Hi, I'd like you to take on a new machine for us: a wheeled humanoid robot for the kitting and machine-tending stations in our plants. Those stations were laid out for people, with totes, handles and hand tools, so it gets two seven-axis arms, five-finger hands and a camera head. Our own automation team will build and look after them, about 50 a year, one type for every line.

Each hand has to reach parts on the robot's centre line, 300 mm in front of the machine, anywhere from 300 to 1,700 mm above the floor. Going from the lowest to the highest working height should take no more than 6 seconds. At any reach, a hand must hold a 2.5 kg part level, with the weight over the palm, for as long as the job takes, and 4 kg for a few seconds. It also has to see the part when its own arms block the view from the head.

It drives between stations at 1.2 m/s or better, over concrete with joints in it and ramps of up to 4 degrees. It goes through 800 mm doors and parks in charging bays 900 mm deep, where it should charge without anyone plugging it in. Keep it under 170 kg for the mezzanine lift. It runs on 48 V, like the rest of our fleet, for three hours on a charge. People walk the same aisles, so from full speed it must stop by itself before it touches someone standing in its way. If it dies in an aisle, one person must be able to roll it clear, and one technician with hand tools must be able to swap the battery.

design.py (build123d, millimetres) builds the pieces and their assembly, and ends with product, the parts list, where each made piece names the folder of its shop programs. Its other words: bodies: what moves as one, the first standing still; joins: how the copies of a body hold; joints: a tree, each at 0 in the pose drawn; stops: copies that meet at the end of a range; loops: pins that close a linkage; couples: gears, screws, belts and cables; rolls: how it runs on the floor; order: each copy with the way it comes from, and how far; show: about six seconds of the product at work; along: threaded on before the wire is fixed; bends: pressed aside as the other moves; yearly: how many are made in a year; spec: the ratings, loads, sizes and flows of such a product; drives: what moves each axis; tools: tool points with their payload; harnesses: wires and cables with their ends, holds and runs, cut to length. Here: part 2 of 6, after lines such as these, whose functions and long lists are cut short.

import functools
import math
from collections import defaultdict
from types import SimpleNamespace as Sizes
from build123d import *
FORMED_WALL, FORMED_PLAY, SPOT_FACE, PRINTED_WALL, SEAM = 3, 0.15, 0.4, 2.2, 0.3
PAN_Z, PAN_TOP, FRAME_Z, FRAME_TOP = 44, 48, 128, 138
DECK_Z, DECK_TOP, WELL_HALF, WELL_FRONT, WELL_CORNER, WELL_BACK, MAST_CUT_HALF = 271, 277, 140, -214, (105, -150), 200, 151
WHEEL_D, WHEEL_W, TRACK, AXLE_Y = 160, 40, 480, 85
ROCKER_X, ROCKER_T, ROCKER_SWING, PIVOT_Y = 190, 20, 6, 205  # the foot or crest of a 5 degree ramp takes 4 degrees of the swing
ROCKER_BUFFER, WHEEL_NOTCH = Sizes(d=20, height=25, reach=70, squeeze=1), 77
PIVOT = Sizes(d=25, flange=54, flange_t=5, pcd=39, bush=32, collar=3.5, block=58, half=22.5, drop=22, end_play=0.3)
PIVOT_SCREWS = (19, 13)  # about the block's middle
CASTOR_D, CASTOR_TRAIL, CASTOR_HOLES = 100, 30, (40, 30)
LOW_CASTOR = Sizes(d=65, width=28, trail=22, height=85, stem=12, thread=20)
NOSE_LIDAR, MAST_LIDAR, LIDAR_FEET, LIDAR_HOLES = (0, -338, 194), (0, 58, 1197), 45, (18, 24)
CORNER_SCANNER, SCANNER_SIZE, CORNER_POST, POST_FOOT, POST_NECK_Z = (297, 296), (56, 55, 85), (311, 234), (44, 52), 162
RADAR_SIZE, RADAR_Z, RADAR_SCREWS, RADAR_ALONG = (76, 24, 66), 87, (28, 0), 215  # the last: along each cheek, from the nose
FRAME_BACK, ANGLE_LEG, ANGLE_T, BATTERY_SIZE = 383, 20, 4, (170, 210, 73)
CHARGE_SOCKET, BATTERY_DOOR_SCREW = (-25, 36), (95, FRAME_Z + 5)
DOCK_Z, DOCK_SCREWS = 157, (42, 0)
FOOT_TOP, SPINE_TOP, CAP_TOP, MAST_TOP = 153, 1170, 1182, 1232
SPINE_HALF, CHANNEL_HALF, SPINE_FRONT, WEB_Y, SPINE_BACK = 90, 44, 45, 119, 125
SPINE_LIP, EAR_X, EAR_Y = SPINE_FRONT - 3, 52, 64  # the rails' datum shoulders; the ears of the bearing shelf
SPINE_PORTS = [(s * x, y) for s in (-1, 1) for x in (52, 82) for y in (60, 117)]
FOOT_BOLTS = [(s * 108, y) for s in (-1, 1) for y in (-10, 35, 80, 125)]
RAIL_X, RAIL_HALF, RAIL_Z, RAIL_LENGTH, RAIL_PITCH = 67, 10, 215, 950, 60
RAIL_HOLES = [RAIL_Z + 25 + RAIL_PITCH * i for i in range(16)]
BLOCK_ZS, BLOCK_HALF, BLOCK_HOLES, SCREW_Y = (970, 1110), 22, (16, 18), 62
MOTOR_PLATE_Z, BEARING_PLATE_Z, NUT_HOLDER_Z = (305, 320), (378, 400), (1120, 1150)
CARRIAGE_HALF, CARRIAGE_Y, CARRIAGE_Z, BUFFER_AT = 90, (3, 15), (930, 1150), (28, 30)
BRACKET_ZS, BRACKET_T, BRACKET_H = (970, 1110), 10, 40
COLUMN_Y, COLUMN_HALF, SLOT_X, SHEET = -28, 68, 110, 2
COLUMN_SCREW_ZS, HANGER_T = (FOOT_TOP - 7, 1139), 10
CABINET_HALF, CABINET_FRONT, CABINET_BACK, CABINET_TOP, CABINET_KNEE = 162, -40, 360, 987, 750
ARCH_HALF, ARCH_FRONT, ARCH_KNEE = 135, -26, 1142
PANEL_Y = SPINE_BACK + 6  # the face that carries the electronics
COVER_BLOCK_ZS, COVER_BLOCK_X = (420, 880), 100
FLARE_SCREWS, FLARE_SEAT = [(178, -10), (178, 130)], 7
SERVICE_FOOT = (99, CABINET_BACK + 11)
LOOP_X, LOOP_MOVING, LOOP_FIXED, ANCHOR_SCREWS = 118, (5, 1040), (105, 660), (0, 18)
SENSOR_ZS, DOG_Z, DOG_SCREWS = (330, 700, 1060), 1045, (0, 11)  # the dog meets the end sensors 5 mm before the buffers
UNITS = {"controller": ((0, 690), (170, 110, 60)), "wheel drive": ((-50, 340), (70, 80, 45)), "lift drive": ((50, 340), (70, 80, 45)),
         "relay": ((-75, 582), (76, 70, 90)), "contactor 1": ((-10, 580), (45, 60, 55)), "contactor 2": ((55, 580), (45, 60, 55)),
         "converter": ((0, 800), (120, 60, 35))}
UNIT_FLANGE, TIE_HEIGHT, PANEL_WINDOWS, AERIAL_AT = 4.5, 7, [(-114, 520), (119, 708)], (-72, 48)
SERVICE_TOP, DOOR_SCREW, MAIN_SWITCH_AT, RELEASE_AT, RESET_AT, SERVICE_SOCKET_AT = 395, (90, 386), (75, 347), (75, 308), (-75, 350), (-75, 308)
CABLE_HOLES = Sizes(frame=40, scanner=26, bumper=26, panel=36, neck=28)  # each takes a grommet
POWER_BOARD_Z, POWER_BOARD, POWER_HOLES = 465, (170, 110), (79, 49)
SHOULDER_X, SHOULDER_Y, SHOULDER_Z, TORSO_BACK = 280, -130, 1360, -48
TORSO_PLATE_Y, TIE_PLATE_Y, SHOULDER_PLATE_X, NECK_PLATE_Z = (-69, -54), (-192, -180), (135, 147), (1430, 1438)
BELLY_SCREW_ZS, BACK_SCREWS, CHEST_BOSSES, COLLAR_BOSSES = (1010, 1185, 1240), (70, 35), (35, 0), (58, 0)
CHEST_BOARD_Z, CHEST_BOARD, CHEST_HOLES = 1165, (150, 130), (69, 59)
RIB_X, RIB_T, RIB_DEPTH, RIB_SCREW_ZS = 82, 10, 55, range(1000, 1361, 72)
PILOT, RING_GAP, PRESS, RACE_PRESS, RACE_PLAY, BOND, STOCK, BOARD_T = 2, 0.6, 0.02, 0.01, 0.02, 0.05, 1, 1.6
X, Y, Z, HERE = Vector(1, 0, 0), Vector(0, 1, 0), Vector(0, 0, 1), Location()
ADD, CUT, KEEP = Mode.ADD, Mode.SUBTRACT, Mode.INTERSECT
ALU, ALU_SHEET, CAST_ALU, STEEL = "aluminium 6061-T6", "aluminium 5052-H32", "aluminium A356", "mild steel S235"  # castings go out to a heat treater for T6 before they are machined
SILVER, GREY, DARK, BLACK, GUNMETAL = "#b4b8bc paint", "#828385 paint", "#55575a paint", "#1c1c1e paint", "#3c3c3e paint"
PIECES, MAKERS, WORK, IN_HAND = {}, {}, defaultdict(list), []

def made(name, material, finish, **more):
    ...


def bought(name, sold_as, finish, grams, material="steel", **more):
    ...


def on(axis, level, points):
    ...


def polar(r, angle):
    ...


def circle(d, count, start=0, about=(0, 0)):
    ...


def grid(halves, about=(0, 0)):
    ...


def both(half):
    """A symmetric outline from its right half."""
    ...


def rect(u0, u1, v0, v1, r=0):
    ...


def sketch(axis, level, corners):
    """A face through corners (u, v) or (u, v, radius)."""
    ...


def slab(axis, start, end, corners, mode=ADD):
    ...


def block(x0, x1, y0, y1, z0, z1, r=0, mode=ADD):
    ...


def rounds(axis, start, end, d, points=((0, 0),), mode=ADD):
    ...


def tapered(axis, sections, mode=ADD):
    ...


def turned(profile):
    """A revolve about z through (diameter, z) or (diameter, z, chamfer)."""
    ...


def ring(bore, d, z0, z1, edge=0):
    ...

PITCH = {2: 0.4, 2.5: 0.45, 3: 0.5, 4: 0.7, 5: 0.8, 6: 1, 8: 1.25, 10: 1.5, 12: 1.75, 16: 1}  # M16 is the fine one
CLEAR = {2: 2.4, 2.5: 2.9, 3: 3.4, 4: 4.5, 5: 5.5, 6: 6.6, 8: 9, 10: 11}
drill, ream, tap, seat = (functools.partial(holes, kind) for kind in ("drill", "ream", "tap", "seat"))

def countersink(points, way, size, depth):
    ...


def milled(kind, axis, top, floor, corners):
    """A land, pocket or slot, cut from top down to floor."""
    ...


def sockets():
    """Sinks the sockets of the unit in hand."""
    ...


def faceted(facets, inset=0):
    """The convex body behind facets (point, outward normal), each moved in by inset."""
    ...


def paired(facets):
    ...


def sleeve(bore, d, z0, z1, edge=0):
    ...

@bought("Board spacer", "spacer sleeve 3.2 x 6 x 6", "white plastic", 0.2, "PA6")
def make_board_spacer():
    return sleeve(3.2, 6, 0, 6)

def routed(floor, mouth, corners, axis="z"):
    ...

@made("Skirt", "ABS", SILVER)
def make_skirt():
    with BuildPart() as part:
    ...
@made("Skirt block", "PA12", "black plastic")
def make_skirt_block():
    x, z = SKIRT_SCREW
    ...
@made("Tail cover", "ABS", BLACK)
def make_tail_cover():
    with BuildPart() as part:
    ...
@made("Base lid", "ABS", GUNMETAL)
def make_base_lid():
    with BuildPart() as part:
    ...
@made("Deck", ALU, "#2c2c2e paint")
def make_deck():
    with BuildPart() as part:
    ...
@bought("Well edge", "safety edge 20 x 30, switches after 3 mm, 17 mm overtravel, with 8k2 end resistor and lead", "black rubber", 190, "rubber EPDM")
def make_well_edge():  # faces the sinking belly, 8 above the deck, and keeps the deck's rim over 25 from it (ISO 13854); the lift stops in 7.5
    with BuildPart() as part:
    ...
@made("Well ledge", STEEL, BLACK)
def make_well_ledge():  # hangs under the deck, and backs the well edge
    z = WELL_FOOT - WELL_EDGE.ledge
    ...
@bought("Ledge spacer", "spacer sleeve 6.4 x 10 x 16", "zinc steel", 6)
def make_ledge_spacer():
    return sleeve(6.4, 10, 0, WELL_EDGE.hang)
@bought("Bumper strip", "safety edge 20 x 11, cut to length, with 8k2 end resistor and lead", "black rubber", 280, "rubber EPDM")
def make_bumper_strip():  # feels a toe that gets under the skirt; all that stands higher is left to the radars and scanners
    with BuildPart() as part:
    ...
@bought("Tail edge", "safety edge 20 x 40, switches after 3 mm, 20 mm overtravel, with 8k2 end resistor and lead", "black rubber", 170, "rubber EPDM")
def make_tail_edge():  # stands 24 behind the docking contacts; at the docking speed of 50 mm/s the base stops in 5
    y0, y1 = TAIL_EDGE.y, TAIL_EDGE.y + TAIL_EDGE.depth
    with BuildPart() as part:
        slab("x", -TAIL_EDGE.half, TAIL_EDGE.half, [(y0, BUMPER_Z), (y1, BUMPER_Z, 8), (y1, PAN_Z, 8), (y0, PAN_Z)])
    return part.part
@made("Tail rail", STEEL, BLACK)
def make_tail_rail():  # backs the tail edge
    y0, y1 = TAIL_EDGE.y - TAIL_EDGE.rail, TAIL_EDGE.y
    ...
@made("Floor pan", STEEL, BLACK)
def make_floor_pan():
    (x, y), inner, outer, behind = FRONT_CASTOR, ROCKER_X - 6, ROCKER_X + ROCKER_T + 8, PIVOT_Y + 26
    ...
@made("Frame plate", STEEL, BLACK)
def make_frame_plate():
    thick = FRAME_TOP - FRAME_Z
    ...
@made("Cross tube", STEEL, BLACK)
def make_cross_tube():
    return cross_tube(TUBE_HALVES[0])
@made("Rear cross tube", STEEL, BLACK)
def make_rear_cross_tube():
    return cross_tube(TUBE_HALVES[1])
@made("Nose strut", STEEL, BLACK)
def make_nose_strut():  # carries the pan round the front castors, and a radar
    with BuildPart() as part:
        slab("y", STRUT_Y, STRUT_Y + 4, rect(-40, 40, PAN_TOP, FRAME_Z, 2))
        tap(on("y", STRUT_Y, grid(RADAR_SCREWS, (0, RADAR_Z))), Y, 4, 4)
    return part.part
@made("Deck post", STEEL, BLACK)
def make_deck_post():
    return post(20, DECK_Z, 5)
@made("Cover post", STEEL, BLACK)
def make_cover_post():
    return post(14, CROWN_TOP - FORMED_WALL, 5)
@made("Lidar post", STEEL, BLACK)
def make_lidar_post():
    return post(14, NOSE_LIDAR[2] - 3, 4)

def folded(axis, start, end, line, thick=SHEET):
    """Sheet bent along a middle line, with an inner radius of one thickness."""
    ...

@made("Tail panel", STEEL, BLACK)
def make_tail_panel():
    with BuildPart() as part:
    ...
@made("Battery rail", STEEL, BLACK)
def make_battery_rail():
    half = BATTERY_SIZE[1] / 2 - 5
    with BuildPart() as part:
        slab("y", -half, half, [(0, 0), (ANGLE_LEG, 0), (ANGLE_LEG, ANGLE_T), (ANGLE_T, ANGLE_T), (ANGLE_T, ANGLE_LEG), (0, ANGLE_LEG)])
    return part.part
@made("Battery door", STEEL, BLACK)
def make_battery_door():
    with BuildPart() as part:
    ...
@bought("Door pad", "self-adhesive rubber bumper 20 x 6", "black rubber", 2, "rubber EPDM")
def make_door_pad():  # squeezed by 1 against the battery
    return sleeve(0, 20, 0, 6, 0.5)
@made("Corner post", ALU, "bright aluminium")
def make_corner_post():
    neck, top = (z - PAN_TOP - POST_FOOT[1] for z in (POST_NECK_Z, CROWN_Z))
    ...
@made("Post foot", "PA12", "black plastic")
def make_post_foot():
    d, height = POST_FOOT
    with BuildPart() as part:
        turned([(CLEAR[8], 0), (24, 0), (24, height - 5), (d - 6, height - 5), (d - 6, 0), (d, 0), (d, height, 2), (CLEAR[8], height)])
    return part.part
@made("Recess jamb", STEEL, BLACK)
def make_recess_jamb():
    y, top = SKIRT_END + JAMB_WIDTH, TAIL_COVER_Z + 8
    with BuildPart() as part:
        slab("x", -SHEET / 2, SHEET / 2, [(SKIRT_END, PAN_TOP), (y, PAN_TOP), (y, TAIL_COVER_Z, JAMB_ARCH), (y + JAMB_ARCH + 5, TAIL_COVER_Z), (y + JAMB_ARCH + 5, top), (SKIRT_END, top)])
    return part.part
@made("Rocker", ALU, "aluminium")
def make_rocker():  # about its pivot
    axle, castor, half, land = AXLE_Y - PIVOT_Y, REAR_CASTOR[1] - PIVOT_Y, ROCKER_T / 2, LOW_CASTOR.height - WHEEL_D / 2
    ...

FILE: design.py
@bought("Rocker buffer", "cellular polyurethane spring 20 x 25 with M6 stud, 15 N/mm", "#c8a850 rubber", 8, "polyurethane foam", threads=[{"male": True, "d": 6, "pitch": 1, "from": [0, 0, 0], "to": [0, 0, -10]}])
def make_rocker_buffer():  # one each side of the pivot: they centre and damp the rocker, and are squeezed by a third at its stops
    with BuildPart() as part:
        turned([(0, -10), (6, -10), (6, 0), (ROCKER_BUFFER.d, 0), (ROCKER_BUFFER.d, ROCKER_BUFFER.height, 3), (0, ROCKER_BUFFER.height)])
    return part.part


@made("Pivot block", ALU, "aluminium")
def make_pivot_block():  # about the pivot
    half, top = PIVOT.block / 2, FRAME_Z - WHEEL_D / 2
    with BuildPart() as part:
        block(-half, half, -PIVOT.half, PIVOT.half, -PIVOT.drop, top)
        seat([(half, 0, 0)], -X, PIVOT.bush, PIVOT.block)
        tap(on("z", top, grid(PIVOT_SCREWS)), -Z, 8, 18, blind=True)
    return part.part


PIVOT_LENGTH = ROCKER_T + PIVOT.block + 2 * PIVOT.collar + PIVOT.end_play


@made("Pivot pin", "steel C45", "bright steel")
def make_pivot_pin():
    shank = PIVOT.d - 0.04
    with BuildPart() as part:
        turned([(0, -PIVOT_LENGTH), (shank, -PIVOT_LENGTH, 1), (shank, 0), (PIVOT.flange, 0, 0.5), (PIVOT.flange, PIVOT.flange_t, 0.5), (0, PIVOT.flange_t)])
        countersink(on("z", PIVOT.flange_t, circle(PIVOT.pcd, 4, 45)), -Z, 6, PIVOT.flange_t)
        tap([(0, 0, -PIVOT_LENGTH)], Z, 8, 16, blind=True)
    return part.part


@bought("Pivot bush", "flanged sintered bronze bush ISO 2795 25 x 32 x 20", "bronze", 50, "sintered bronze")
def make_pivot_bush():  # two to a rocker, 45 apart: 3 MPa under weight and side grip
    with BuildPart() as part:
        turned([(PIVOT.d, PIVOT.collar - 20), (PIVOT.bush + 2 * PRESS, PIVOT.collar - 20, 0.5), (PIVOT.bush + 2 * PRESS, 0), (39, 0), (39, PIVOT.collar), (PIVOT.d, PIVOT.collar, 0.5)])
    return part.part


@bought("Pivot washer", "large washer 8.4 x 35 x 3", "zinc steel", 21)
def make_pivot_washer():
    return sleeve(8.4, 35, 0, 3)


WHEEL_MOTOR = "servo gear motor 48 V 400 W, 11 A, 60 flange tapped M5, planetary gearbox 15 to 1, with brake and encoder"


@bought("Wheel motor", WHEEL_MOTOR, "black paint", 3100, "aluminium")
def make_wheel_motor():
    with BuildPart() as part:
        block(-30, 30, -30, 30, -185, 0, 4)
        rounds("z", 0, 5, 49.97)
        rounds("z", -20, 5, 17.1, mode=CUT)
        tap(on("z", 0, circle(70, 4, 45)), -Z, 5, 12)
    return part.part


@bought("Wheel motor shaft", WHEEL_MOTOR, "bright steel", 125)
def make_wheel_motor_shaft():
    hub = (TRACK - WHEEL_W) / 2 - ROCKER_X
    with BuildPart() as part:
        turned([(0, -19.9), (17, -19.9), (17, hub), (14, hub), (14, hub + WHEEL_W - 1, 0.5), (0, hub + WHEEL_W - 1)])
        block(-2.5, 2.5, 4, 9, hub + 4, hub + 32)  # key DIN 6885 5 x 5
        tap([(0, 0, hub + WHEEL_W - 1)], -Z, 5, 14)
    return part.part


@bought("Drive wheel", "drive wheel 160 x 40, polyurethane on cast iron, bore 14 with keyway", "dark grey rubber", 2200, "polyurethane")
def make_drive_wheel():
    with BuildPart() as part:
        turned([(14, 0), (40, 0), (44, 12), (120, 12), (124, 0), (WHEEL_D, 0, 3), (WHEEL_D, WHEEL_W, 3), (124, WHEEL_W), (120, 28), (44, 28), (40, WHEEL_W), (14, WHEEL_W)])
        block(-2.5, 2.5, 0, 9.3, 0, WHEEL_W, mode=CUT)
    return part.part


@bought("Wheel washer", "large washer 5.3 x 20 x 2", "zinc steel", 4)
def make_wheel_washer():
    return sleeve(5.3, 20, 0, 2)


CASTOR = "swivel castor 100 x 32 polyurethane, 128 high, plate 100 x 80, 150 kg"


@bought("Castor plate", CASTOR, "zinc steel", 220)
def make_castor_plate():
    with BuildPart() as part:
        block(-50, 50, -40, 40, FRAME_Z - 4, FRAME_Z, 8)
        rounds("z", FRAME_Z - 12, FRAME_Z - 4, 66)
        rounds("z", FRAME_Z - 20, FRAME_Z - 12, 16)
        rounds("z", FRAME_Z - 4, FRAME_Z, CLEAR[8], grid(CASTOR_HOLES), CUT)
    return part.part


@bought("Castor fork", CASTOR, "zinc steel", 300)
def make_castor_fork():
    top, axle = FRAME_Z - 12.1, CASTOR_D / 2
    with BuildPart() as part:
        slab("x", -22, 22, [(-28, top), (-28, top - 10), (CASTOR_TRAIL - 8, axle - 12, 8), (CASTOR_TRAIL + 14, axle - 12, 8), (28, top)])
        block(-16.5, 16.5, -40, 60, 0, top - 8, mode=CUT)
        rounds("z", top - 8, top, 16.1, mode=CUT)
        rounds("x", -22, 22, 12, [(CASTOR_TRAIL, axle)])
    return part.part


@bought("Castor wheel", CASTOR, "dark grey rubber", 280, "polyurethane")
def make_castor_wheel():
    return sleeve(12.1, CASTOR_D, -16, 16, 3)


REAR_CASTOR_KIND = "low swivel castor 65 x 28 polyurethane, 85 high, stem M12 x 20, 120 kg"


@bought("Rear castor head", REAR_CASTOR_KIND, "zinc steel", 110, threads=[{"male": True, "d": LOW_CASTOR.stem, "pitch": PITCH[LOW_CASTOR.stem], "from": [0, 0, LOW_CASTOR.height],
                                                                           "to": [0, 0, LOW_CASTOR.height + LOW_CASTOR.thread]}])
def make_rear_castor_head():
    top = LOW_CASTOR.height
    with BuildPart() as part:
        rounds("z", top - 14, top + LOW_CASTOR.thread, LOW_CASTOR.stem)
        slab("z", top - 4, top, circle(27.7, 6))
        rounds("z", top - 9, top - 4, 50)
    return part.part


@bought("Rear castor fork", REAR_CASTOR_KIND, "zinc steel", 160)
def make_rear_castor_fork():
    top, axle, trail, half = LOW_CASTOR.height - 9.1, LOW_CASTOR.d / 2, LOW_CASTOR.trail, LOW_CASTOR.width / 2
    with BuildPart() as part:
        slab("x", -half - 4, half + 4, [(-22, top), (-22, top - 8), (trail - 7, axle - 9, 6), (trail + 10, axle - 9, 6), (22, top)])
        block(-half - 0.5, half + 0.5, -40, 60, 0, top - 5, mode=CUT)
        rounds("z", top - 5, top, LOW_CASTOR.stem + 0.1, mode=CUT)
        rounds("x", -half - 4, half + 4, 10, [(trail, axle)])
    return part.part


@bought("Rear castor wheel", REAR_CASTOR_KIND, "dark grey rubber", 150, "polyurethane")
def make_rear_castor_wheel():
    return sleeve(10.1, LOW_CASTOR.d, -LOW_CASTOR.width / 2, LOW_CASTOR.width / 2, 3)


@bought("Battery", "lithium-ion battery pack 48 V 20 Ah, 40 A, in an aluminium case, with BMS on CAN, thermistor, 40 A fuse and two charging sockets", "#2d4f86 paint", 5500, "aluminium")
def make_battery():
    w, d, h = BATTERY_SIZE
    with BuildPart() as part:
        block(-w / 2, w / 2, -d / 2, d / 2, 0, h, 8)
        slab("x", 28, 72, [(d / 2, 18), (d / 2, 42), (d / 2 - 4, 42), (d / 2 - 4, 52), (d / 2 - 20, 52), (d / 2 - 20, 18)], CUT)  # the grip that draws it out
        rounds("y", d / 2, d / 2 + 7, 23, [CHARGE_SOCKET])
        rounds("y", d / 2 - 8, d / 2 + 7, 16, [CHARGE_SOCKET], CUT)
        sockets()
    return part.part


@bought("Docking contacts", "two-pole charging contact plate for mobile robots, 60 V 20 A, with leads", "black plastic", 70, "PA6")
def make_docking_contacts():  # dead until the BMS sees the charger
    with BuildPart() as part:
        slab("y", 0, 9, rect(-50, 50, -11, 11, 3))
        for x in (-20, 20):
            slab("y", 9, 11, rect(x - 15, x + 15, -8, 8, 2))
        rounds("y", -5, 0, 19)
        tap(on("y", 0, grid(DOCK_SCREWS)), Y, 4, 7.5)
    return part.part


@bought("Dome lidar", "360 degree dome lidar 65 x 65 x 60, 7 W, Ethernet lead with 24 V on its spare pairs", "#20302f plastic", 265, "aluminium")
def make_dome_lidar():
    with BuildPart() as part:
        block(-32.5, 32.5, -32.5, 32.5, 0, 24, 8)
        rounds("z", 24, 40, 46)
        with Locations((0, 0, 40)):
            Sphere(22)
        tap(on("z", 0, grid(LIDAR_HOLES)), Z, 3, 6)
    return part.part


@made("Lidar plate", ALU, "aluminium")
def make_lidar_plate():
    with BuildPart() as part:
        slab("z", 0, 3, both([(26, -31, 4), (LIDAR_FEET + 7, -8, 4), (LIDAR_FEET + 7, 8, 4), (26, 31, 4)]))
        rounds("z", 0, 3, CLEAR[4], grid((LIDAR_FEET, 0)), CUT)
        rounds("z", 0, 3, CLEAR[3], grid(LIDAR_HOLES), CUT)
    return part.part


@bought("Corner scanner", "compact safety laser scanner 56 x 56 x 85, type 3, PL d, 270 degrees, 24 V 4 W, with Ethernet lead and M8 socket for supply, two OSSDs and field choice", "black plastic", 250, "PC")
def make_corner_scanner():  # each looks along its flank and across the tail; the two fields meet 240 behind it
    (width, body, top), half = SCANNER_SIZE, SCANNER_SIZE[0] / 2
    with BuildPart() as part:
        block(-half, half, -half, half, 0, body, 8)
        turned([(0, body), (width - 6, body), (width - 14, top, 2), (0, top)])
        tap(on("z", 0, grid((0, 17))), Z, 4, 8)
    return part.part


@bought("Safety radar", "safety radar sensor 60 GHz, PL d, 100 degrees, 5 m, 24 V 2 W, two cascadable OSSDs and field choice on M8 sockets", "black plastic", 160, "PC")
def make_safety_radar():  # three look through the plastic skirt, from the nose and both cheeks
    width, depth, height = RADAR_SIZE
    with BuildPart() as part:
        slab("y", -depth, 0, rect(-width / 2, width / 2, -height / 2, height / 2, 5))
        rounds("y", -depth, 0, CLEAR[4], grid(RADAR_SCREWS), CUT)
        rounds("y", -depth, -15, 8, grid(RADAR_SCREWS), CUT)
        sockets()
    return part.part


# ======== Lift ========
SPINE_OUTLINE = both([(CHANNEL_HALF, WEB_Y - STOCK, 1), (CHANNEL_HALF, SPINE_LIP, 1), (SPINE_HALF, SPINE_LIP, 2), (SPINE_HALF, SPINE_BACK, 2)])
SPINE_VOID = [(x, y, 2) for x, y in ((59, 54), (75, 54), (75, 67), (85, 67), (85, 110), (75, 110), (75, 120), (59, 120), (59, 110), (49, 110), (49, 67), (59, 67))]
PANEL_SCREWS = [(s * RAIL_X, z) for s in (-1, 1) for z in (288, 530, 900)]
SHELF_SCREWS = [(s * 28, sum(z) / 2) for s in (-1, 1) for z in (MOTOR_PLATE_Z, BEARING_PLATE_Z)]
NUT_SCREWS = circle(47, 4, 45, (0, SCREW_Y))
HOLDER_SCREWS = grid((10, 0), (0, sum(NUT_HOLDER_Z) / 2))
COVER_SCREW_X, ARCH_SCREWS, HOOD_SCREWS = 30, grid((40, 0), (0, 8)), grid((36, 0), (0, 104))
BACK_PANEL_TOP, HANGER_SCREWS = 1010, grid((18, 0), (0, COLUMN_Y + SHEET + HANGER_T / 2))


@made("Spine", "aluminium 6063-T6", "black anodised aluminium")
def make_spine():  # rail seats, shelf seats and both ends are milled in one set-up
    with BuildPart() as part:
        slab("z", FOOT_TOP, SPINE_TOP, SPINE_OUTLINE)
        for s in (-1, 1):
            slab("z", FOOT_TOP, SPINE_TOP, [(s * x, y, r) for x, y, r in SPINE_VOID], CUT)
            milled("land", "y", SPINE_LIP, SPINE_FRONT, rect(s * (RAIL_X - RAIL_HALF), s * (SPINE_HALF + 2), FOOT_TOP - 8, SPINE_TOP + 8))
            milled("pocket", "y", SPINE_LIP, EAR_Y, rect(s * (CHANNEL_HALF - 10), s * (EAR_X + 4), BEARING_PLATE_Z[0], BEARING_PLATE_Z[1] + 0.1, 4))
        milled("pocket", "y", WEB_Y - STOCK, WEB_Y, rect(1 - CHANNEL_HALF, CHANNEL_HALF - 1, MOTOR_PLATE_Z[0] - 11, BEARING_PLATE_Z[1] + 11, 10))
        tap(on("z", FOOT_TOP, SPINE_PORTS), Z, 8, 22, blind=True)
        tap(on("z", SPINE_TOP, SPINE_PORTS[2:4] + SPINE_PORTS[6:]), -Z, 6, 16, blind=True)
        tap(on("y", SPINE_FRONT, [(s * RAIL_X, z) for s in (-1, 1) for z in RAIL_HOLES]), Y, 5, 9)
        countersink(on("y", SPINE_BACK, SHELF_SCREWS), -Y, 6, SPINE_BACK - WEB_Y)
        tap(on("y", SPINE_BACK, PANEL_SCREWS + grid((RAIL_X, 0), (0, BACK_PANEL_TOP))), -Y, 4, 5)
        tap(on("x", -SPINE_HALF, [(y, z) for y in (76, 96) for z in SENSOR_ZS]), X, 3, 5)
        tap(on("x", SPINE_HALF, grid(ANCHOR_SCREWS, (85, LOOP_FIXED[1]))), -X, 4, 5)
    return part.part


@made("Mast foot", ALU, "black anodised aluminium")
def make_mast_foot():
    with BuildPart() as part:
        slab("z", FRAME_TOP, FOOT_TOP, both([(44, COLUMN_Y + SHEET, 4), (74, -5, 8), (88, COLUMN_Y + SHEET, 4), (125, COLUMN_Y + SHEET, 8), (125, 142, 8)]))
        block(-41, 41, -10, SCREW_Y + 42, FRAME_TOP, FOOT_TOP, 5, CUT)  # the lift motor drops in here to leave its coupling
        drill(on("z", FOOT_TOP, FOOT_BOLTS), -Z, CLEAR[10], FOOT_TOP - FRAME_TOP)
        countersink(on("z", FRAME_TOP, SPINE_PORTS), Z, 8, FOOT_TOP - FRAME_TOP)
        tap(on("y", COLUMN_Y + SHEET, grid((COVER_SCREW_X, 0), (0, COLUMN_SCREW_ZS[0]))), Y, 4, 10, blind=True)
    return part.part


@made("Spine cap", ALU, "black anodised aluminium")
def make_spine_cap():
    thick = CAP_TOP - SPINE_TOP
    with BuildPart() as part:
        slab("z", SPINE_TOP, CAP_TOP, both([(42, COLUMN_Y + SHEET, 4), (SPINE_HALF + 1, SPINE_FRONT, 4), (SPINE_HALF + 1, SPINE_BACK + 1, 4)]))
        seat([(0, SCREW_Y, CAP_TOP)], -Z, 32 - PRESS, thick)
        countersink(on("z", CAP_TOP, SPINE_PORTS[2:4] + SPINE_PORTS[6:]), -Z, 6, thick)
        tap(on("z", CAP_TOP, both([BUFFER_AT]) + grid((LIDAR_FEET, 0), MAST_LIDAR) + ARCH_SCREWS + HOOD_SCREWS), -Z, 4, thick)
        drill(on("z", CAP_TOP, HANGER_SCREWS), -Z, CLEAR[4], thick)
    return part.part


@made("Cover hanger", ALU, "aluminium")
def make_cover_hanger():  # takes the two screws at the column's head
    front = COLUMN_Y + SHEET
    with BuildPart() as part:
        slab("y", front, front + HANGER_T, rect(-COVER_SCREW_X - 8, COVER_SCREW_X + 8, COLUMN_SCREW_ZS[1] - 8, SPINE_TOP, 2))
        tap(on("y", front, grid((COVER_SCREW_X, 0), (0, COLUMN_SCREW_ZS[1]))), Y, 4, HANGER_T)
        tap(on("z", SPINE_TOP, HANGER_SCREWS), -Z, 4, 10, blind=True)
    return part.part


def shelf(z0, z1, outline):
    slab("z", z0, z1, both(outline))
    tap(on("y", WEB_Y, [p for p in SHELF_SCREWS if z0 < p[1] < z1]), -Y, 6, 16.5, blind=True)


@made("Motor shelf", ALU, "aluminium")
def make_motor_shelf():  # 80 mm servo flange: pilot 70, bolt circle 90
    z0, z1 = MOTOR_PLATE_Z
    with BuildPart() as part:
        shelf(z0, z1, [(CHANNEL_HALF - 1, 20, 3), (CHANNEL_HALF - 1, WEB_Y, 3)])
        seat([(0, SCREW_Y, z1)], -Z, 70, z1 - z0)
        drill(on("z", z1, circle(90, 4, 45, (0, SCREW_Y))), -Z, CLEAR[5], z1 - z0)
    return part.part


@made("Bearing shelf", ALU, "aluminium")
def make_bearing_shelf():  # its ears lie in the spine's notches, in line with the screw, and take the thrust: 9 MPa at 3,000 N
    z0, z1 = BEARING_PLATE_Z
    with BuildPart() as part:
        shelf(z0, z1, [(35, 20, 3), (35, SPINE_LIP, 8.5), (EAR_X, SPINE_LIP, 1), (EAR_X, EAR_Y - 0.5, 1), (35, EAR_Y - 0.5, 8.5), (35, WEB_Y, 1)])
        seat([(0, SCREW_Y, z1)], -Z, 32, 18)
        seat([(0, SCREW_Y, z1 - 18)], -Z, 27, z1 - z0 - 18)
        tap(on("z", z1, both([BUFFER_AT]) + circle(42, 2, 0, (0, SCREW_Y))), -Z, 4, 11, blind=True)
    return part.part


@made("Bearing keeper", "stainless steel 304", "stainless steel")
def make_bearing_keeper():
    with BuildPart() as part:
        block(-28, 28, -19, 19, 0, 2, 12)
        rounds("z", 0, 2, 27, mode=CUT)
        rounds("z", 0, 2, CLEAR[4], circle(42, 2), CUT)
    return part.part


@made("Nut holder", ALU, "aluminium")
def make_nut_holder():
    z0, z1 = NUT_HOLDER_Z
    with BuildPart() as part:
        block(-38, 38, CARRIAGE_Y[1], 92, z0, z1, 4)
        seat([(0, SCREW_Y, z1)], -Z, 36.5, z1 - z0)  # the nut finds its own place before its screws are tightened
        tap(on("z", z1, NUT_SCREWS), -Z, 6, 12, blind=True)
        tap(on("y", CARRIAGE_Y[1], HOLDER_SCREWS), Y, 8, 16, blind=True)
    return part.part


BRACKET_SCREW_ZS = [z + dz for z in BRACKET_ZS for dz in (-9, 9)]
BLOCK_SCREWS = [p for s in (-1, 1) for z in BLOCK_ZS for p in grid(BLOCK_HOLES, (s * RAIL_X, z))]


@made("Carriage", ALU, "black anodised aluminium")
def make_carriage():
    y0, y1 = CARRIAGE_Y
    with BuildPart() as part:
        slab("y", y0, y1 + 3, rect(-CARRIAGE_HALF, CARRIAGE_HALF, *CARRIAGE_Z, 4))
        for x0, x1 in ((-CARRIAGE_HALF - 2, RAIL_X - BLOCK_HALF - 6), (RAIL_X - BLOCK_HALF, CARRIAGE_HALF + 2)):  # faced, but for the rib that lines up one rail's blocks
            milled("land", "y", y1 + 3, y1, rect(x0, x1, CARRIAGE_Z[0] - 8, CARRIAGE_Z[1] + 8))
        slab("y", y0, y1, rect(-35, 35, 965, 1095, 15), CUT)
        drill(on("y", y0, BLOCK_SCREWS), Y, CLEAR[5], y1 - y0)
        drill(on("y", y0, HOLDER_SCREWS), Y, CLEAR[8], y1 - y0)
        for s in (-1, 1):
            tap([(s * CARRIAGE_HALF, (y0 + y1) / 2, z) for z in BRACKET_SCREW_ZS], X * -s, 6, 12, blind=True)
        tap(on("x", CARRIAGE_HALF, grid(ANCHOR_SCREWS, ((y0 + y1) / 2, LOOP_MOVING[1]))), -X, 4, 10, blind=True)
        tap(on("x", -CARRIAGE_HALF, grid(DOG_SCREWS, ((y0 + y1) / 2, DOG_Z))), X, 4, 10, blind=True)
    return part.part


@made("Limit dog", STEEL, "blackened steel")
def make_limit_dog():  # passes the sensors at 2 mm
    with BuildPart() as part:
        slab("x", -10, 0, rect(CARRIAGE_Y[0], 22, -20, 20, 2))
        drill(on("x", 0, grid(DOG_SCREWS, (sum(CARRIAGE_Y) / 2, 0))), -X, CLEAR[4], 10)
    return part.part


@made("Carriage bracket", ALU, "bright aluminium")
def make_carriage_bracket():
    with BuildPart() as part:
        slab("x", -BRACKET_T / 2, BRACKET_T / 2, rect(TORSO_PLATE_Y[0] - 2, CARRIAGE_Y[1] + 4, -BRACKET_H / 2, BRACKET_H / 2, 3))
        drill(on("x", BRACKET_T / 2, [(sum(y) / 2, z) for y in (TORSO_PLATE_Y, CARRIAGE_Y) for z in (-9, 9)]), -X, CLEAR[6], BRACKET_T)
    return part.part


RAIL = "profile rail 20, 950 long, with two standard carriages, 17.8 kN"
RAIL_STRIP = (-7, 7, -17.5, -17.2, RAIL_Z, RAIL_Z + RAIL_LENGTH)


@bought("Rail", RAIL, "blackened steel", 2100)
def make_rail():
    with BuildPart() as part:
        slab("z", RAIL_Z, RAIL_Z + RAIL_LENGTH, both([(RAIL_HALF, 0), (RAIL_HALF, -6), (7.3, -8.5), (7.3, -11), (RAIL_HALF, -13.5), (RAIL_HALF, -17.5)]))
        rounds("y", -17.5, 0, 6, [(0, z) for z in RAIL_HOLES], CUT)
        rounds("y", -17.5, -9, 9.5, [(0, z) for z in RAIL_HOLES], CUT)
        block(*RAIL_STRIP, mode=CUT)
    return part.part


@bought("Rail strip", "self-adhesive cover strip for profile rail 20", "blackened steel", 31)
def make_rail_strip():  # hides the screws, and spares the blocks' wipers
    with BuildPart() as part:
        block(*RAIL_STRIP)
    return part.part


@bought("Rail block", RAIL, "steel", 300)
def make_rail_block():
    with BuildPart() as part:
        block(-BLOCK_HALF, BLOCK_HALF, -30, -4.6, -38.5, 38.5)
        slab("z", -39, 39, both([(10.05, 0), (10.05, -6.05), (7.35, -8.55), (7.35, -10.95), (10.05, -13.45), (10.05, -17.55)]), CUT)
        tap(on("y", -30, grid(BLOCK_HOLES)), Y, 5, 6)
    return part.part


BALL_SCREW = "ball screw and nut 20 x 10, thread 766 long, with lock nut M15 x 1"


@bought("Ball screw", BALL_SCREW, "bright steel", 1900)
def make_ball_screw():
    fixed = BEARING_PLATE_Z[1]
    with BuildPart() as part:
        turned([(0, 346), (12, 346, 0.5), (12, 368), (15, 368), (15, fixed), (20, fixed), (20, SPINE_TOP + 1), (15, SPINE_TOP + 1), (15, CAP_TOP, 0.5), (0, CAP_TOP)])
    return part.part


PIECES["Ball screw"]["threads"] = [{"male": True, "d": 15, "pitch": 1, "from": [0, 0, 368], "to": [0, 0, 383]}]


@bought("Lock nut", "bearing lock nut M15 x 1", "blackened steel", 15, threads=[{"male": False, "d": 15, "pitch": 1, "from": [0, 0, 0], "to": [0, 0, -12]}])
def make_lock_nut():
    with BuildPart() as part:
        ring(15, 21, -12, 0)
        slab("z", -12, -5, circle(25.4, 6))
        rounds("z", -12, 0, 15, mode=CUT)
    return part.part


@bought("Ball nut", BALL_SCREW, "steel", 350)
def make_ball_nut():
    with BuildPart() as part:
        turned([(20.1, -41), (35.98, -41, 0.5), (35.98, 0), (58, 0), (58, 10), (20.1, 10)])
        block(-30, 30, -22, 22, -41, 10, mode=KEEP)
        rounds("z", 0, 10, CLEAR[6], circle(47, 4, 45), CUT)
    return part.part


LIFT_MOTOR = "servo motor 48 V 400 W, 10 A, 80 flange tapped M5, 2.4 N m at 1500 rpm, with brake and multi-turn absolute encoder"


@bought("Lift motor", LIFT_MOTOR, "black paint", 3200, "aluminium")
def make_lift_motor():
    with BuildPart() as part:
        block(-40, 40, -40, 40, -145, 0, 6)
        rounds("z", 0, 3, 69.97)
        rounds("z", -20, 3, 19.1, mode=CUT)
        tap(on("z", 0, circle(90, 4, 45)), -Z, 5, 12)
    return part.part


@bought("Lift motor shaft", LIFT_MOTOR, "bright steel", 120)
def make_lift_motor_shaft():
    return sleeve(0, 19, -19.9, 35, 0.5)


COUPLING_SCREWS = [(14, 7), (14, 35)]


@bought("Coupling", "clamping bellows coupling 19 / 12, 40 x 42, 10 N m", "aluminium", 110, "aluminium")
def make_coupling():
    with BuildPart() as part:
        turned([(19, 0), (40, 0), (40, 14), (34, 14), (34, 28), (40, 28), (40, 42), (12, 42), (12, 28), (30, 28), (30, 14), (19, 14)])
        for y, z in COUPLING_SCREWS:
            block(-0.6, 0.6, -21, 0, z - 7, z + 7, mode=CUT)
            rounds("x", 0, 20, CLEAR[4], [(-y, z)], CUT)
            rounds("x", 6, 20, 7.6, [(-y, z)], CUT)
            tap([(-0.6, -y, z)], -X, 4, 16)
    return part.part


@bought("Buffer", "polyurethane buffer 15 x 20 with M4 stud", "black rubber", 6, "polyurethane", threads=[{"male": True, "d": 4, "pitch": 0.7, "from": [0, 0, 0], "to": [0, 0, -8]}])
def make_buffer():
    with BuildPart() as part:
        turned([(0, -8), (4, -8), (4, 0), (15, 0), (15, 20, 1), (0, 20)])
    return part.part


@bought("Limit sensor", "inductive limit sensor 24 V, 4 mm range, on its bracket, with lead", "white plastic", 15, "PC")
def make_limit_sensor():
    with BuildPart() as part:
        block(-3, 0, 30, 102, -6, 6)
        block(-13, 0, 24, 44, -9, 9, 1)
        rounds("x", -3, 0, CLEAR[3], [(76, 0), (96, 0)], CUT)
    return part.part


CHAIN_HALF, CHAIN_SEAT, CHAIN_SCREWS = 12, 13, grid((5, 0), (0, -9))  # about the cables' middle
CHAIN = Sizes(width=19, height=17, wall=1.5, pitch=20, end=21, pin=28, bend=38)  # end, pin and bend: below the bracket's tie


@bought("Chain bracket", "end bracket with strain relief, for a 16 x 14 cable carrier", "black plastic", 6, "PA6")
def make_chain_bracket():
    inside = CHAIN.width / 2 + 0.1
    with BuildPart() as part:
        slab("y", 6, CHAIN_SEAT, both([(CHAIN_HALF, 1 - CHAIN.end), (CHAIN_HALF, -4), (4, -4), (4, 4), (6, 4), (6, 7)]))
        block(-7, 7, 10, CHAIN_SEAT, -4, 7, mode=CUT)
        for s in (-1, 1):
            slab("x", s * inside, s * CHAIN_HALF, [(CHAIN_SEAT, -8), (-8, -20), (-8, -8 - CHAIN.pin, 8), (CHAIN_SEAT, -8 - CHAIN.pin, 8)])
            rounds("x", s * (inside - 0.7), s * inside, 6, [(0, -CHAIN.pin)])
        tap(on("y", CHAIN_SEAT, CHAIN_SCREWS), -Y, 3, CHAIN_SEAT - 6)
    return part.part

@bought("Energy chain", "energy chain, one-piece band with film hinges, 16 x 14 inside, radius 50, 28 links of 20", "black plastic", 55, "PP", flexible=True)
def make_energy_chain():  # it hangs from both brackets, whose pins snap into its ends
    (y0, z0), (y1, z1), bend = LOOP_FIXED, LOOP_MOVING, LOOP_FIXED[1] - CHAIN.bend
    with BuildPart() as part:
        with BuildLine(Plane.YZ) as way:
            Line((y0, z0 - CHAIN.end), (y0, bend))
            CenterArc(((y0 + y1) / 2, bend), (y0 - y1) / 2, 0, -180)
            Line((y1, bend), (y1, z1 - CHAIN.end))
        with BuildSketch(Plane((0, y0, z0 - CHAIN.end))):
            Rectangle(CHAIN.width, CHAIN.height)
            offset(amount=-CHAIN.wall, mode=CUT)
        sweep(path=way.wire())
        rounds("x", -CHAIN_HALF, CHAIN_HALF, 6.1, [(y0, z0 - CHAIN.pin), (y1, z1 - CHAIN.pin)], CUT)
        for z in range(bend + CHAIN.pitch // 2, z1 - CHAIN.bend, CHAIN.pitch):
            block(-CHAIN_HALF, CHAIN_HALF, y1 - CHAIN.height, y1 + CHAIN.height / 2 - CHAIN.wall, z, z + 0.5, mode=CUT)
    return part.part


def cable_anchor(screw_y, cable_y, way):
    """Carries one end of the energy chain, on the side that way points to"""
    reach, face = LOOP_X - SPINE_HALF, cable_y + way * CHAIN_SEAT
    with BuildPart() as part:
        slab("x", 0, 5, rect(screw_y - 6, screw_y + 6, -ANCHOR_SCREWS[1] - 6, ANCHOR_SCREWS[1] + 6, 3))
        slab("z", -12, 12, rect(0, 10, screw_y, face + way * 6))
        slab("y", face, face + way * 6, rect(0, reach + CHAIN_HALF, -14, -4, 1))
        rounds("y", face, face + way * 6, CLEAR[3], [(reach + x, z) for x, z in CHAIN_SCREWS], CUT)
        rounds("x", 0, 5, CLEAR[4], grid(ANCHOR_SCREWS, (screw_y, 0)), CUT)
    return part.part


@made("Fixed cable anchor", "PA12", "black plastic")
def make_fixed_cable_anchor():
    return cable_anchor(85, LOOP_FIXED[0], -1)


LOOP_GUIDE = Plane((4, -27, 35), z_dir=(-0.7, -0.7, 0))  # the eye that leads the cables through the column's slot


@made("Moving cable anchor", "PA12", "black plastic")
def make_moving_cable_anchor():
    anchor, (x, y, z) = cable_anchor(sum(CARRIAGE_Y) / 2, LOOP_MOVING[0], 1), LOOP_GUIDE.origin
    with BuildPart() as part:
        add(anchor)
        slab("x", x - 3, x + 3, [(LOOP_MOVING[0], -4), (LOOP_MOVING[0], 4), (y + 4, 4, 6), (y + 4, z), (y - 4, z), (y - 4, -4, 6)])
        for d, length, mode in ((20, 10, ADD), (15, 20, CUT)):
            add(Solid.make_cylinder(d / 2, length, LOOP_GUIDE.offset(-length / 2)), mode=mode)
    return part.part


@bought("Lidar spacer", "spacer sleeve 4.3 x 10 x 12", "aluminium", 2, "aluminium")
def make_lidar_spacer():
    return sleeve(4.3, 10, 0, MAST_LIDAR[2] - 3 - CAP_TOP)


# ======== Mast covers and cabinet ========
@made("Column cover", ALU_SHEET, GREY)
def make_column_cover():
    with BuildPart() as part:
        folded("z", FRAME_TOP + 1, CAP_TOP + 1, both([(COLUMN_HALF, COLUMN_Y + 13), (57, COLUMN_Y + 4), (44, COLUMN_Y + SHEET / 2)]))
        rounds("y", COLUMN_Y, COLUMN_Y + SHEET, CLEAR[4], [(s * COVER_SCREW_X, z) for s in (-1, 1) for z in COLUMN_SCREW_ZS], CUT)
    return part.part


ROOF = ((SLOT_X, CABINET_BACK, CABINET_KNEE), (0.07, 1, 1.05))
LEDGE = ((SLOT_X, 0, CABINET_TOP), (0.05, 0.06, 1))
SIDE_FACETS = [((CABINET_HALF, 0, 0), (1, 0, 0)), ((SLOT_X, CABINET_FRONT, 0), (0.05, -1, 0)), ((146, CABINET_FRONT + 2, 0), (0.7, -1, 0)), ((SLOT_X, CABINET_BACK, 0), (0.05, 1, 0)),
               LEDGE, ROOF, ((CABINET_HALF, 0, 960), (1, 0.06, 1)), ((SLOT_X, CABINET_FRONT, 955), (0.3, -1, 0.8)), ((60, 0, 0), (-1, 0, 0)), ((0, 0, DECK_TOP - 20), (0.05, 0, -1))]
VENT_PANELS = [[(185, 300), (325, 300), (325, 335), (185, 325)], [(185, 333), (325, 343), (325, 387), (185, 382)], [(185, 390), (325, 395), (325, 452), (225, 452), (185, 412)]]
VENT_DEPTH, VENT_SLOPE = 2, 18


def side_form(wall=0):
    """The left side cover's form, with R10 edges and three sunk vent panels."""
    with BuildPart() as part:
        add(faceted(SIDE_FACETS, 10))
        offset(amount=10 - wall)
        for corners in VENT_PANELS:
            mouth = sketch("x", CABINET_HALF - wall, corners[::-1]).outer_wire()
            if wall:
                mouth = mouth.offset_2d(wall * math.tan(math.radians(VENT_SLOPE / 2)), Kind.INTERSECTION)
            extrude(Face(mouth), VENT_DEPTH, dir=-X, taper=90 - VENT_SLOPE, mode=CUT)
    return part.part


@functools.cache
def side_cover():
    outside, inside = side_form(), side_form(FORMED_WALL)
    with BuildPart() as part:
        add(outside)
        add(inside, mode=CUT)
        block(SLOT_X, 200, -100, 400, DECK_TOP + SEAM, 1100, mode=KEEP)
    return part.part


@made("Left side cover", "ABS", SILVER, inside="black plastic")
def make_left_side_cover():
    cover = side_cover()
    with BuildPart() as part:
        add(cover)
        routed(LOOP_X + 12, SLOT_X, rect(LOOP_MOVING[0] - 19, LOOP_FIXED[0] + 11, CABINET_TOP - 22, CABINET_TOP + 8, 6), "x")  # the lift's cables pass under the arch
    return part.part


def mirrored(shape):
    with BuildPart() as part:
        add(shape)
        mirror(about=Plane.YZ, mode=Mode.REPLACE)
    return part.part


@made("Right side cover", "ABS", SILVER, inside="black plastic")
def make_right_side_cover():
    return mirrored(side_cover())


# Sections of a flared foot: height, reach from the cover, front, back
FLARE_ROWS = [(0, 36, -40, 162), (6, 36, -40, 162), (9, 34.5, -39.5, 161), (11, 30, -39, 159), (14, 19, -38.5, 155), (19, 10, -38, 151), (27, 4.5, -37.5, 147), (38, 2, -37, 145), (52, 1.2, -37, 144)]


@functools.cache
def flared_foot():  # bonded to the formed cover
    cover, inner = side_form(), CABINET_HALF - 11
    with BuildPart() as part:
        tapered("z", [(DECK_TOP + z, [(inner, y0 + 1), (CABINET_HALF + reach, y0 + 9.5, 12), (CABINET_HALF + reach, y1, 0.5 + reach / 3), (inner, y1)]) for z, reach, y0, y1 in FLARE_ROWS])
        add(cover, mode=CUT)
        block(CABINET_HALF + 3, CABINET_HALF + 28, 0, 120, DECK_TOP, DECK_TOP + 8, 4, CUT)
        rounds("z", DECK_TOP, DECK_TOP + 40, CLEAR[4], FLARE_SCREWS, CUT)
        rounds("z", DECK_TOP + FLARE_SEAT, DECK_TOP + 40, 8.5, FLARE_SCREWS, CUT)
    return part.part


@made("Left flared foot", "PA12", SILVER)
def make_left_flared_foot():
    return flared_foot()


@made("Right flared foot", "PA12", SILVER)
def make_right_flared_foot():
    return mirrored(flared_foot())


@made("Cover block", "PA12", "black plastic")
def make_cover_block():
    reach = CABINET_HALF - FORMED_WALL - COVER_BLOCK_X
    with BuildPart() as part:
        slab("z", -12, 12, [(-8, 0), (reach, 0), (reach, 36), (reach - 4, 36), (reach - 4, 6, 8), (-8, 6)])
        rounds("y", 0, 6, CLEAR[4], mode=CUT)
    return part.part


@made("Red reflector", "acrylic", "#e0242c plastic")
def make_red_reflector():
    with BuildPart() as part:
        slab("x", -1.5, 1.5, [(330, 573, 2), (346, 573, 2), (346, 738, 2), (330, 752, 2)])
    return part.part


FAN_Z, OUTLET_Z, FAN_HOLES = 328, 680, (35.75, 35.75)  # 80 mm fan


def air_slots(y, z):
    for level in range(z - 30, z + 31, 10):
        slab("y", y - SHEET / 2, y + SHEET / 2, rect(-28, 28, level - 2.5, level + 2.5, 2.5), CUT)


SERVICE_Y = CABINET_BACK - 1.5 * SHEET  # the middle of the sheet


@made("Service panel", ALU_SHEET, GUNMETAL)
def make_service_panel():  # stays on with all that is wired, so that the door above it comes right off
    y, half = SERVICE_Y, SHEET / 2
    with BuildPart() as part:
        folded("x", 1 - SLOT_X, SLOT_X - 1, [(CABINET_BACK + 20, DECK_TOP + half), (y, DECK_TOP + half), (y, SERVICE_TOP)])
        rounds("z", DECK_TOP, DECK_TOP + SHEET, CLEAR[4], both([SERVICE_FOOT]), CUT)
        rounds("y", y - half, y + half, CLEAR[4], grid(FAN_HOLES, (0, FAN_Z)), CUT)
        rounds("y", y - half, y + half, 5.4, both([DOOR_SCREW]), CUT)
        rounds("y", y - half, y + half, 22.3, [MAIN_SWITCH_AT, RELEASE_AT, RESET_AT, SERVICE_SOCKET_AT], CUT)  # IEC 60947-5-1 panel holes
        air_slots(y, FAN_Z)
    return part.part


@bought("Clinch nut", "self-clinching nut M4", "zinc steel", 0.8)
def make_clinch_nut():
    with BuildPart() as part:
        turned([(0, -1.4), (5.4 + PRESS, -1.4), (5.4 + PRESS, 0), (8, 0), (8, 2, 0.3), (0, 2)])
        tap([(0, 0, -1.4)], Z, 4, 3.4)
    return part.part


@made("Cabinet back", ALU_SHEET, GUNMETAL)
def make_cabinet_back():
    y, half = SERVICE_Y + SHEET, SHEET / 2
    with BuildPart() as part:
        folded("x", 1 - SLOT_X, SLOT_X - 1, [(y, DOOR_SCREW[1] - 9), (y, CABINET_KNEE - 2), (SPINE_BACK + half, 968), (SPINE_BACK + half, BACK_PANEL_TOP + 10)])
        rounds("y", SPINE_BACK, SPINE_BACK + SHEET, CLEAR[4], grid((RAIL_X, 0), (0, BACK_PANEL_TOP)), CUT)
        rounds("y", y - half, y + half, CLEAR[4], both([DOOR_SCREW]), CUT)
        air_slots(y, OUTLET_Z)
    return part.part


@bought("Fan", "fan 80 x 25, 24 V 2 W, with finger guard and threaded inserts", "black plastic", 80, "PBT")
def make_fan():
    with BuildPart() as part:
        slab("y", -25, 0, rect(-40, 40, -40, 40, 4))
        rounds("y", -25, 0, 76, mode=CUT)
        rounds("y", -23, -2, 32)
        for angle in range(0, 360, 72):
            slab("y", -14, -11, [polar(14, angle), polar(39, angle + 10), polar(39, angle + 35), polar(14, angle + 40)])
        for x in range(-32, 33, 8):
            block(x - 0.8, x + 0.8, -26.5, -25, -39, 39)
        tap(on("y", 0, grid(FAN_HOLES)), -Y, 4, 10)
    return part.part


GABLE = [((ARCH_HALF, 0, 0), (1, 0, 0)), ((ARCH_HALF, 0, ARCH_KNEE + 4), (1, 0, 0.92)), ((0, 0, MAST_TOP), (0, 0, 1)), ((0, 0, 850), (0, 0, -1))]
ARCH_FACETS = paired([*GABLE, ((0, ARCH_FRONT, 0), (0, -1, 0)), ((122, ARCH_FRONT, 0), (1, -0.7, 0)), ((122, ARCH_FRONT, ARCH_KNEE), (1, -0.7, 0.92)), ((0, ARCH_FRONT, 1205), (0, -1, 1)), ((0, 200, 0), (0, 1, 0))])
COLUMN_CAP_FACETS = paired([((0, -43, 0), (0, -1, 0)), ((42, -43, 0), (0.5, -1, 0)), ((COLUMN_HALF + 4, 0, 0), (1, 0, 0)), ((0, -43, 1188), (0, -1, 0.85)), ((42, -43, 1188), (0.9, -1, 1.1)),
                            ((0, 0, MAST_TOP - 2), (0, 0, 1)), ((0, 0, 1100), (0, 0, -1)), ((0, 2, 0), (0, 1, 0))])
HOOD_FACETS = paired([*GABLE, ((0, 140, MAST_TOP), (0, 1, 0.26)), ((ARCH_HALF, 112, ARCH_KNEE), (0.9, 1, 0.36)), ((0, 0, 0), (0, -1, 0))])


def screw_towers(points):
    rounds("z", CAP_TOP, MAST_TOP - 1, 13, points)
    rounds("z", CAP_TOP, MAST_TOP, CLEAR[4], points, CUT)
    rounds("z", CAP_TOP + 32, MAST_TOP, 8.5, points, CUT)


@made("Mast arch", "PA12", SILVER)
def make_mast_arch():
    with BuildPart() as part:
        add([faceted(ARCH_FACETS), faceted(COLUMN_CAP_FACETS)])
        add([faceted(ARCH_FACETS, PRINTED_WALL), faceted(COLUMN_CAP_FACETS, PRINTED_WALL)], mode=CUT)
        add(faceted([*ARCH_FACETS, ((0, 0, MAST_TOP - 6), (0, 0, -1))]))  # a thicker roof carries the legs
        block(-SLOT_X, SLOT_X, -60, 0, 800, ARCH_KNEE + 4, mode=CUT)
        add(faceted([((SLOT_X, 0, CABINET_TOP), (0, *LEDGE[1][1:]))], -SEAM), mode=CUT)
        split(bisect_by=Plane((0, MAST_LIDAR[1], 0), z_dir=-Y))
        rounds("z", MAST_TOP - 8, MAST_TOP, 48, [MAST_LIDAR[:2]], CUT)
        screw_towers(ARCH_SCREWS)
    return part.part


STOP_Y = 114


@made("Mast hood", "PA12", GUNMETAL)
def make_mast_hood():
    with BuildPart() as part:
        add(faceted(HOOD_FACETS))
        add(faceted(HOOD_FACETS, PRINTED_WALL), mode=CUT)
        add(faceted([(p, (0, *n[1:])) for p, n in (LEDGE, ROOF)], -SEAM), mode=CUT)
        split(bisect_by=Plane((0, MAST_LIDAR[1] + SEAM, 0), z_dir=Y))
        rounds("z", MAST_TOP - 8, MAST_TOP, 48, [MAST_LIDAR[:2]], CUT)
        rounds("z", MAST_TOP - 5, MAST_TOP, 22.3, [(0, STOP_Y)], CUT)  # IEC 60947-5-1 panel hole
        screw_towers(HOOD_SCREWS)
    return part.part


@bought("Stop button", "emergency stop button 22 mm, 30 mm head, short body, twist release, 2 NC, with plug socket", "#d01818 plastic", 35, "PA6", threads=[{"male": True, "d": 22, "pitch": 1, "from": [0, 0, 0], "to": [0, 0, -12]}])
def make_stop_button():
    with BuildPart() as part:
        turned([(0, -22), (20, -22), (20, -12), (22, -12), (22, 0), (28, 0), (28, 4), (18, 4), (18, 9), (30, 9), (30, 19, 3), (0, 19)])
        sockets()
    return part.part


PANEL_THREAD = [{"male": True, "d": 22, "pitch": 1, "from": [0, 0, 0], "to": [0, -12, 0]}]


@bought("Main switch", "rotary battery switch 60 V 63 A, 22 mm panel hole", "black plastic", 70, "PA6", threads=PANEL_THREAD)
def make_main_switch():
    with BuildPart() as part:
        rounds("y", -40, -12, 20.5)
        rounds("y", -12, 0, 22)
        rounds("y", 0, 5, 34)
        block(-4, 4, 5, 18, -15, 15, 2)
        sockets()
    return part.part


@bought("Release switch", "joystick switch 22 mm, three ways with spring return and centre latch, 1 NO each, 60 V 3 A, with plug socket", "black plastic", 45, "PA6", threads=PANEL_THREAD)
def make_release_switch():
    with BuildPart() as part:
        rounds("y", -30, -12, 20.5)
        rounds("y", -12, 0, 22)
        rounds("y", 0, 4, 29)
        rounds("y", 4, 20, 7)
        rounds("y", 20, 32, 14)
        sockets()
    return part.part


def panel_unit():
    with BuildPart() as part:
        rounds("y", -30, -12, 20.5)
        rounds("y", -12, 0, 22)
        rounds("y", 0, 4, 29)
        rounds("y", 4, 7, 21)
        sockets()
    return part.part


make_reset_button = bought("Reset button", "push button 22 mm, 1 NO, with plug socket", "#2050c0 plastic", 25, "PA6", threads=PANEL_THREAD)(panel_unit)
make_service_socket = bought("Service socket", "RJ45 feed-through 22 mm, with dust cap", "black plastic", 20, "PA6", threads=PANEL_THREAD)(panel_unit)


@bought("Tie mount", "self-adhesive cable tie mount 14 x 14 x 7", "black plastic", 0.7, "PA6")
def make_tie_mount():
    with BuildPart() as part:
        block(-7, 7, -7, 7, 0, 2, 1.5)
        block(-5, 5, -3, 3, 2, TIE_HEIGHT)
        block(-2.5, 2.5, -3, 3, 2, TIE_HEIGHT - 2, mode=CUT)
    return part.part


TRUNK_CLIP, WIRE_CLIP, COAX_CLIP = Sizes(bore=4.5, base=10, height=5.8), Sizes(bore=3.3, base=10, height=4.6), Sizes(bore=1.2, base=6, height=2.6)
COAX_ASIDE, CLIP_STEP, CLIP_BELOW_WINDOW, CHEEK_PAIR_Z = 3.9, (WIRE_CLIP.base + COAX_CLIP.base) / 2 + 0.2, 19.5, -64


def wire_clip(c):
    with BuildPart() as part:
        block(-c.base / 2, c.base / 2, -c.base / 2, c.base / 2, 0, 0.6, 1)
        slab("x", -2, 2, both([(c.height / 2 + 0.1, 0), (c.height / 2 + 0.1, c.height, c.height / 2 - 0.3)]))
        rounds("x", -2, 2, c.bore, [(0, c.height / 2)], CUT)
    return part.part


@bought("Trunk clip", "self-adhesive locking wire clip 4.5", "white plastic", 0.3, "PA6")
def make_trunk_clip():
    return wire_clip(TRUNK_CLIP)


@bought("Wire clip", "self-adhesive locking wire clip 3.3", "white plastic", 0.2, "PA6")
def make_wire_clip():
    return wire_clip(WIRE_CLIP)


@bought("Coax clip", "self-adhesive micro coax clip 1.2", "white plastic", 0.05, "PA6")
def make_coax_clip():
    return wire_clip(COAX_CLIP)


@bought("Panel nut", "panel nut M22 x 1", "black plastic", 2, "PA6", threads=[{"male": False, "d": 22, "pitch": 1, "from": [0, 0, 0], "to": [0, 0, -5]}])
def make_panel_nut():
    with BuildPart() as part:
        slab("z", -5, 0, circle(31.2, 6))
        rounds("z", -5, 0, 22, mode=CUT)
    return part.part


def unit_screws(key):
    (x, z), (_, height, _) = UNITS[key]
    return grid((0, height / 2 + 5), (x, z))


@made("Electronics panel", ALU_SHEET, "black anodised aluminium")
def make_electronics_panel():  # also closes the column's slots from behind
    with BuildPart() as part:
        slab("y", SPINE_BACK, PANEL_Y, rect(-155, 155, DECK_TOP + 3, 925, 5))
        rounds("y", SPINE_BACK, PANEL_Y, CLEAR[4], PANEL_SCREWS, CUT)
        rounds("y", SPINE_BACK, PANEL_Y, CABLE_HOLES.panel, PANEL_WINDOWS, CUT)
        rounds("y", SPINE_BACK, PANEL_Y, 15, SHELF_SCREWS, CUT)  # the shelves' screws come out through these
        tap(on("y", PANEL_Y, [p for key in UNITS for p in unit_screws(key)] + [(s * COVER_BLOCK_X, z) for s in (-1, 1) for z in COVER_BLOCK_ZS]), -Y, 4, PANEL_Y - SPINE_BACK)
        tap(on("y", PANEL_Y, grid(POWER_HOLES, (0, POWER_BOARD_Z))), -Y, 3, PANEL_Y - SPINE_BACK)
    return part.part


def cased_unit(key, fins=0):
    width, height, depth = UNITS[key][1]
    with BuildPart() as part:
        slab("y", 0, depth, rect(-width / 2, width / 2, -height / 2, height / 2, 3))
        slab("y", 0, UNIT_FLANGE, rect(-10, 10, -height / 2 - 10, height / 2 + 10, 3))
        rounds("y", 0, UNIT_FLANGE, CLEAR[4], grid((0, height / 2 + 5)), CUT)
        sockets()
        for i in range(fins):
            for s in (-1, 1):
                block(s * width / 2 - 4, s * width / 2 + 4, 6 + 7 * i, 10 + 7 * i, -height / 2, height / 2, mode=CUT)
    return part.part


@bought("Controller", "robot controller with AI computer, Ethernet switch, Wi-Fi, three GMSL2 camera inputs, CAN FD and I/O, 24 V 60 W", "dark grey paint", 1600, "aluminium")
def make_controller():
    case = cased_unit("controller", 6)
    with BuildPart() as part:
        add(case)
        tap([(*AERIAL_AT, UNITS["controller"][1][1] / 2)], -Z, 6, 8)
    return part.part


@bought("Aerial", "dual-band Wi-Fi stub aerial 10 x 80, screw-in", "black plastic", 10, "PC", threads=[{"male": True, "d": 6, "pitch": 1, "from": [0, 0, 0], "to": [0, 0, -6]}])
def make_aerial():  # works through the plastic side covers
    with BuildPart() as part:
        turned([(0, -6), (6, -6), (6, 0), (10, 0), (10, 20), (8, 80, 1), (0, 80)])
    return part.part


@bought("Wheel drive", "two-axis servo drive 48 V, 2 x 12 A, CAN, safe torque off after a monitored braking ramp, safe speed and direction monitor, safe brake outputs with release input, precharge and braking resistor", "black paint", 450, "aluminium")
def make_wheel_drive():
    return cased_unit("wheel drive", 4)


@bought("Lift drive", "servo drive 48 V, 12 A, 25 A peak, CAN, safe torque off, safe brake output with release input, precharge and braking resistor", "black paint", 420, "aluminium")
def make_lift_drive():
    return cased_unit("lift drive", 4)


@bought("Safety relay", "configurable safety relay 24 V: stop, safety edge, OSSD, speed, watchdog, reset and feedback inputs, instant and delayed outputs", "yellow plastic", 420, "PA6")
def make_safety_relay():
    return cased_unit("relay")


@bought("Contactor", "DC contactor 60 V 50 A, coil 24 V with suppressor, mirror contact", "grey plastic", 220, "PA6")
def make_contactor():
    return cased_unit("contactor 1")


@bought("Converter", "DC/DC converter 48 V to 24 V, 200 W", "aluminium", 420, "aluminium")
def make_converter():
    return cased_unit("converter", 3)


# ======== Torso ========
SHOULDER_SCREWS = [(sum(y) / 2, SHOULDER_Z + dz) for y, levels in ((TORSO_PLATE_Y, (-36, 0, 36)), (TIE_PLATE_Y, (-28, 28))) for dz in levels]
NECK_PLATE_SCREWS = grid((30, 0), (0, sum(TORSO_PLATE_Y) / 2))
SERVO_FEET, NECK_HOLE = grid((8, 0), (0, 28)), (0, -88)
RIB_SCREWS = both([(RIB_X, z) for z in RIB_SCREW_ZS])


@made("Torso plate", ALU, "black anodised aluminium")
def make_torso_plate():
    (y0, y1), wide, mid = TORSO_PLATE_Y, SHOULDER_PLATE_X[0], sum(TORSO_PLATE_Y) / 2
    with BuildPart() as part:
        slab("y", y0, y1, both([(CARRIAGE_HALF, 940, 4), (CARRIAGE_HALF, 1275, 20), (wide, 1310, 4), (wide, 1410, 4), (100, NECK_PLATE_Z[0], 4)]))
        for z0, z1 in ((975, 1085), (1125, 1270), (1325, 1395)):
            slab("y", y0, y1, rect(-50, 50, z0, z1, 15), CUT)
        for s in (-1, 1):
            tap([(s * CARRIAGE_HALF, mid, z) for z in BRACKET_SCREW_ZS], X * -s, 6, 12, blind=True)
            tap([(s * CARRIAGE_HALF, mid, z) for z in BELLY_SCREW_ZS], X * -s, 4, 10, blind=True)
            tap(on("x", s * wide, SHOULDER_SCREWS[:3]), X * -s, 6, 15, blind=True)
        tap(on("z", NECK_PLATE_Z[0], NECK_PLATE_SCREWS), -Z, 5, 10, blind=True)
        tap(on("y", y1, grid(BACK_SCREWS, (0, SHOULDER_Z))), -Y, 4, y1 - y0)
        tap(on("y", y0, grid(CHEST_HOLES, (0, CHEST_BOARD_Z))), Y, 3, 10, blind=True)
        countersink(on("y", y1, RIB_SCREWS), -Y, 6, y1 - y0)
    return part.part


@made("Torso rib", ALU, "black anodised aluminium")
def make_torso_rib():  # two make the plate a channel, 44 times as stiff beside its window
    back, low, high = TORSO_PLATE_Y[0], RIB_SCREW_ZS[0] - 14, RIB_SCREW_ZS[-1] + 14
    with BuildPart() as part:
        slab("x", -RIB_T / 2, RIB_T / 2, [(back, low, 2), (back, high, 2), (back - 24, high, 6), (back - RIB_DEPTH, 1270, 40), (back - RIB_DEPTH, 1090, 40), (back - 24, low, 6)])
        tap([(0, back, z) for z in RIB_SCREW_ZS], -Y, 6, 17, blind=True)
    return part.part
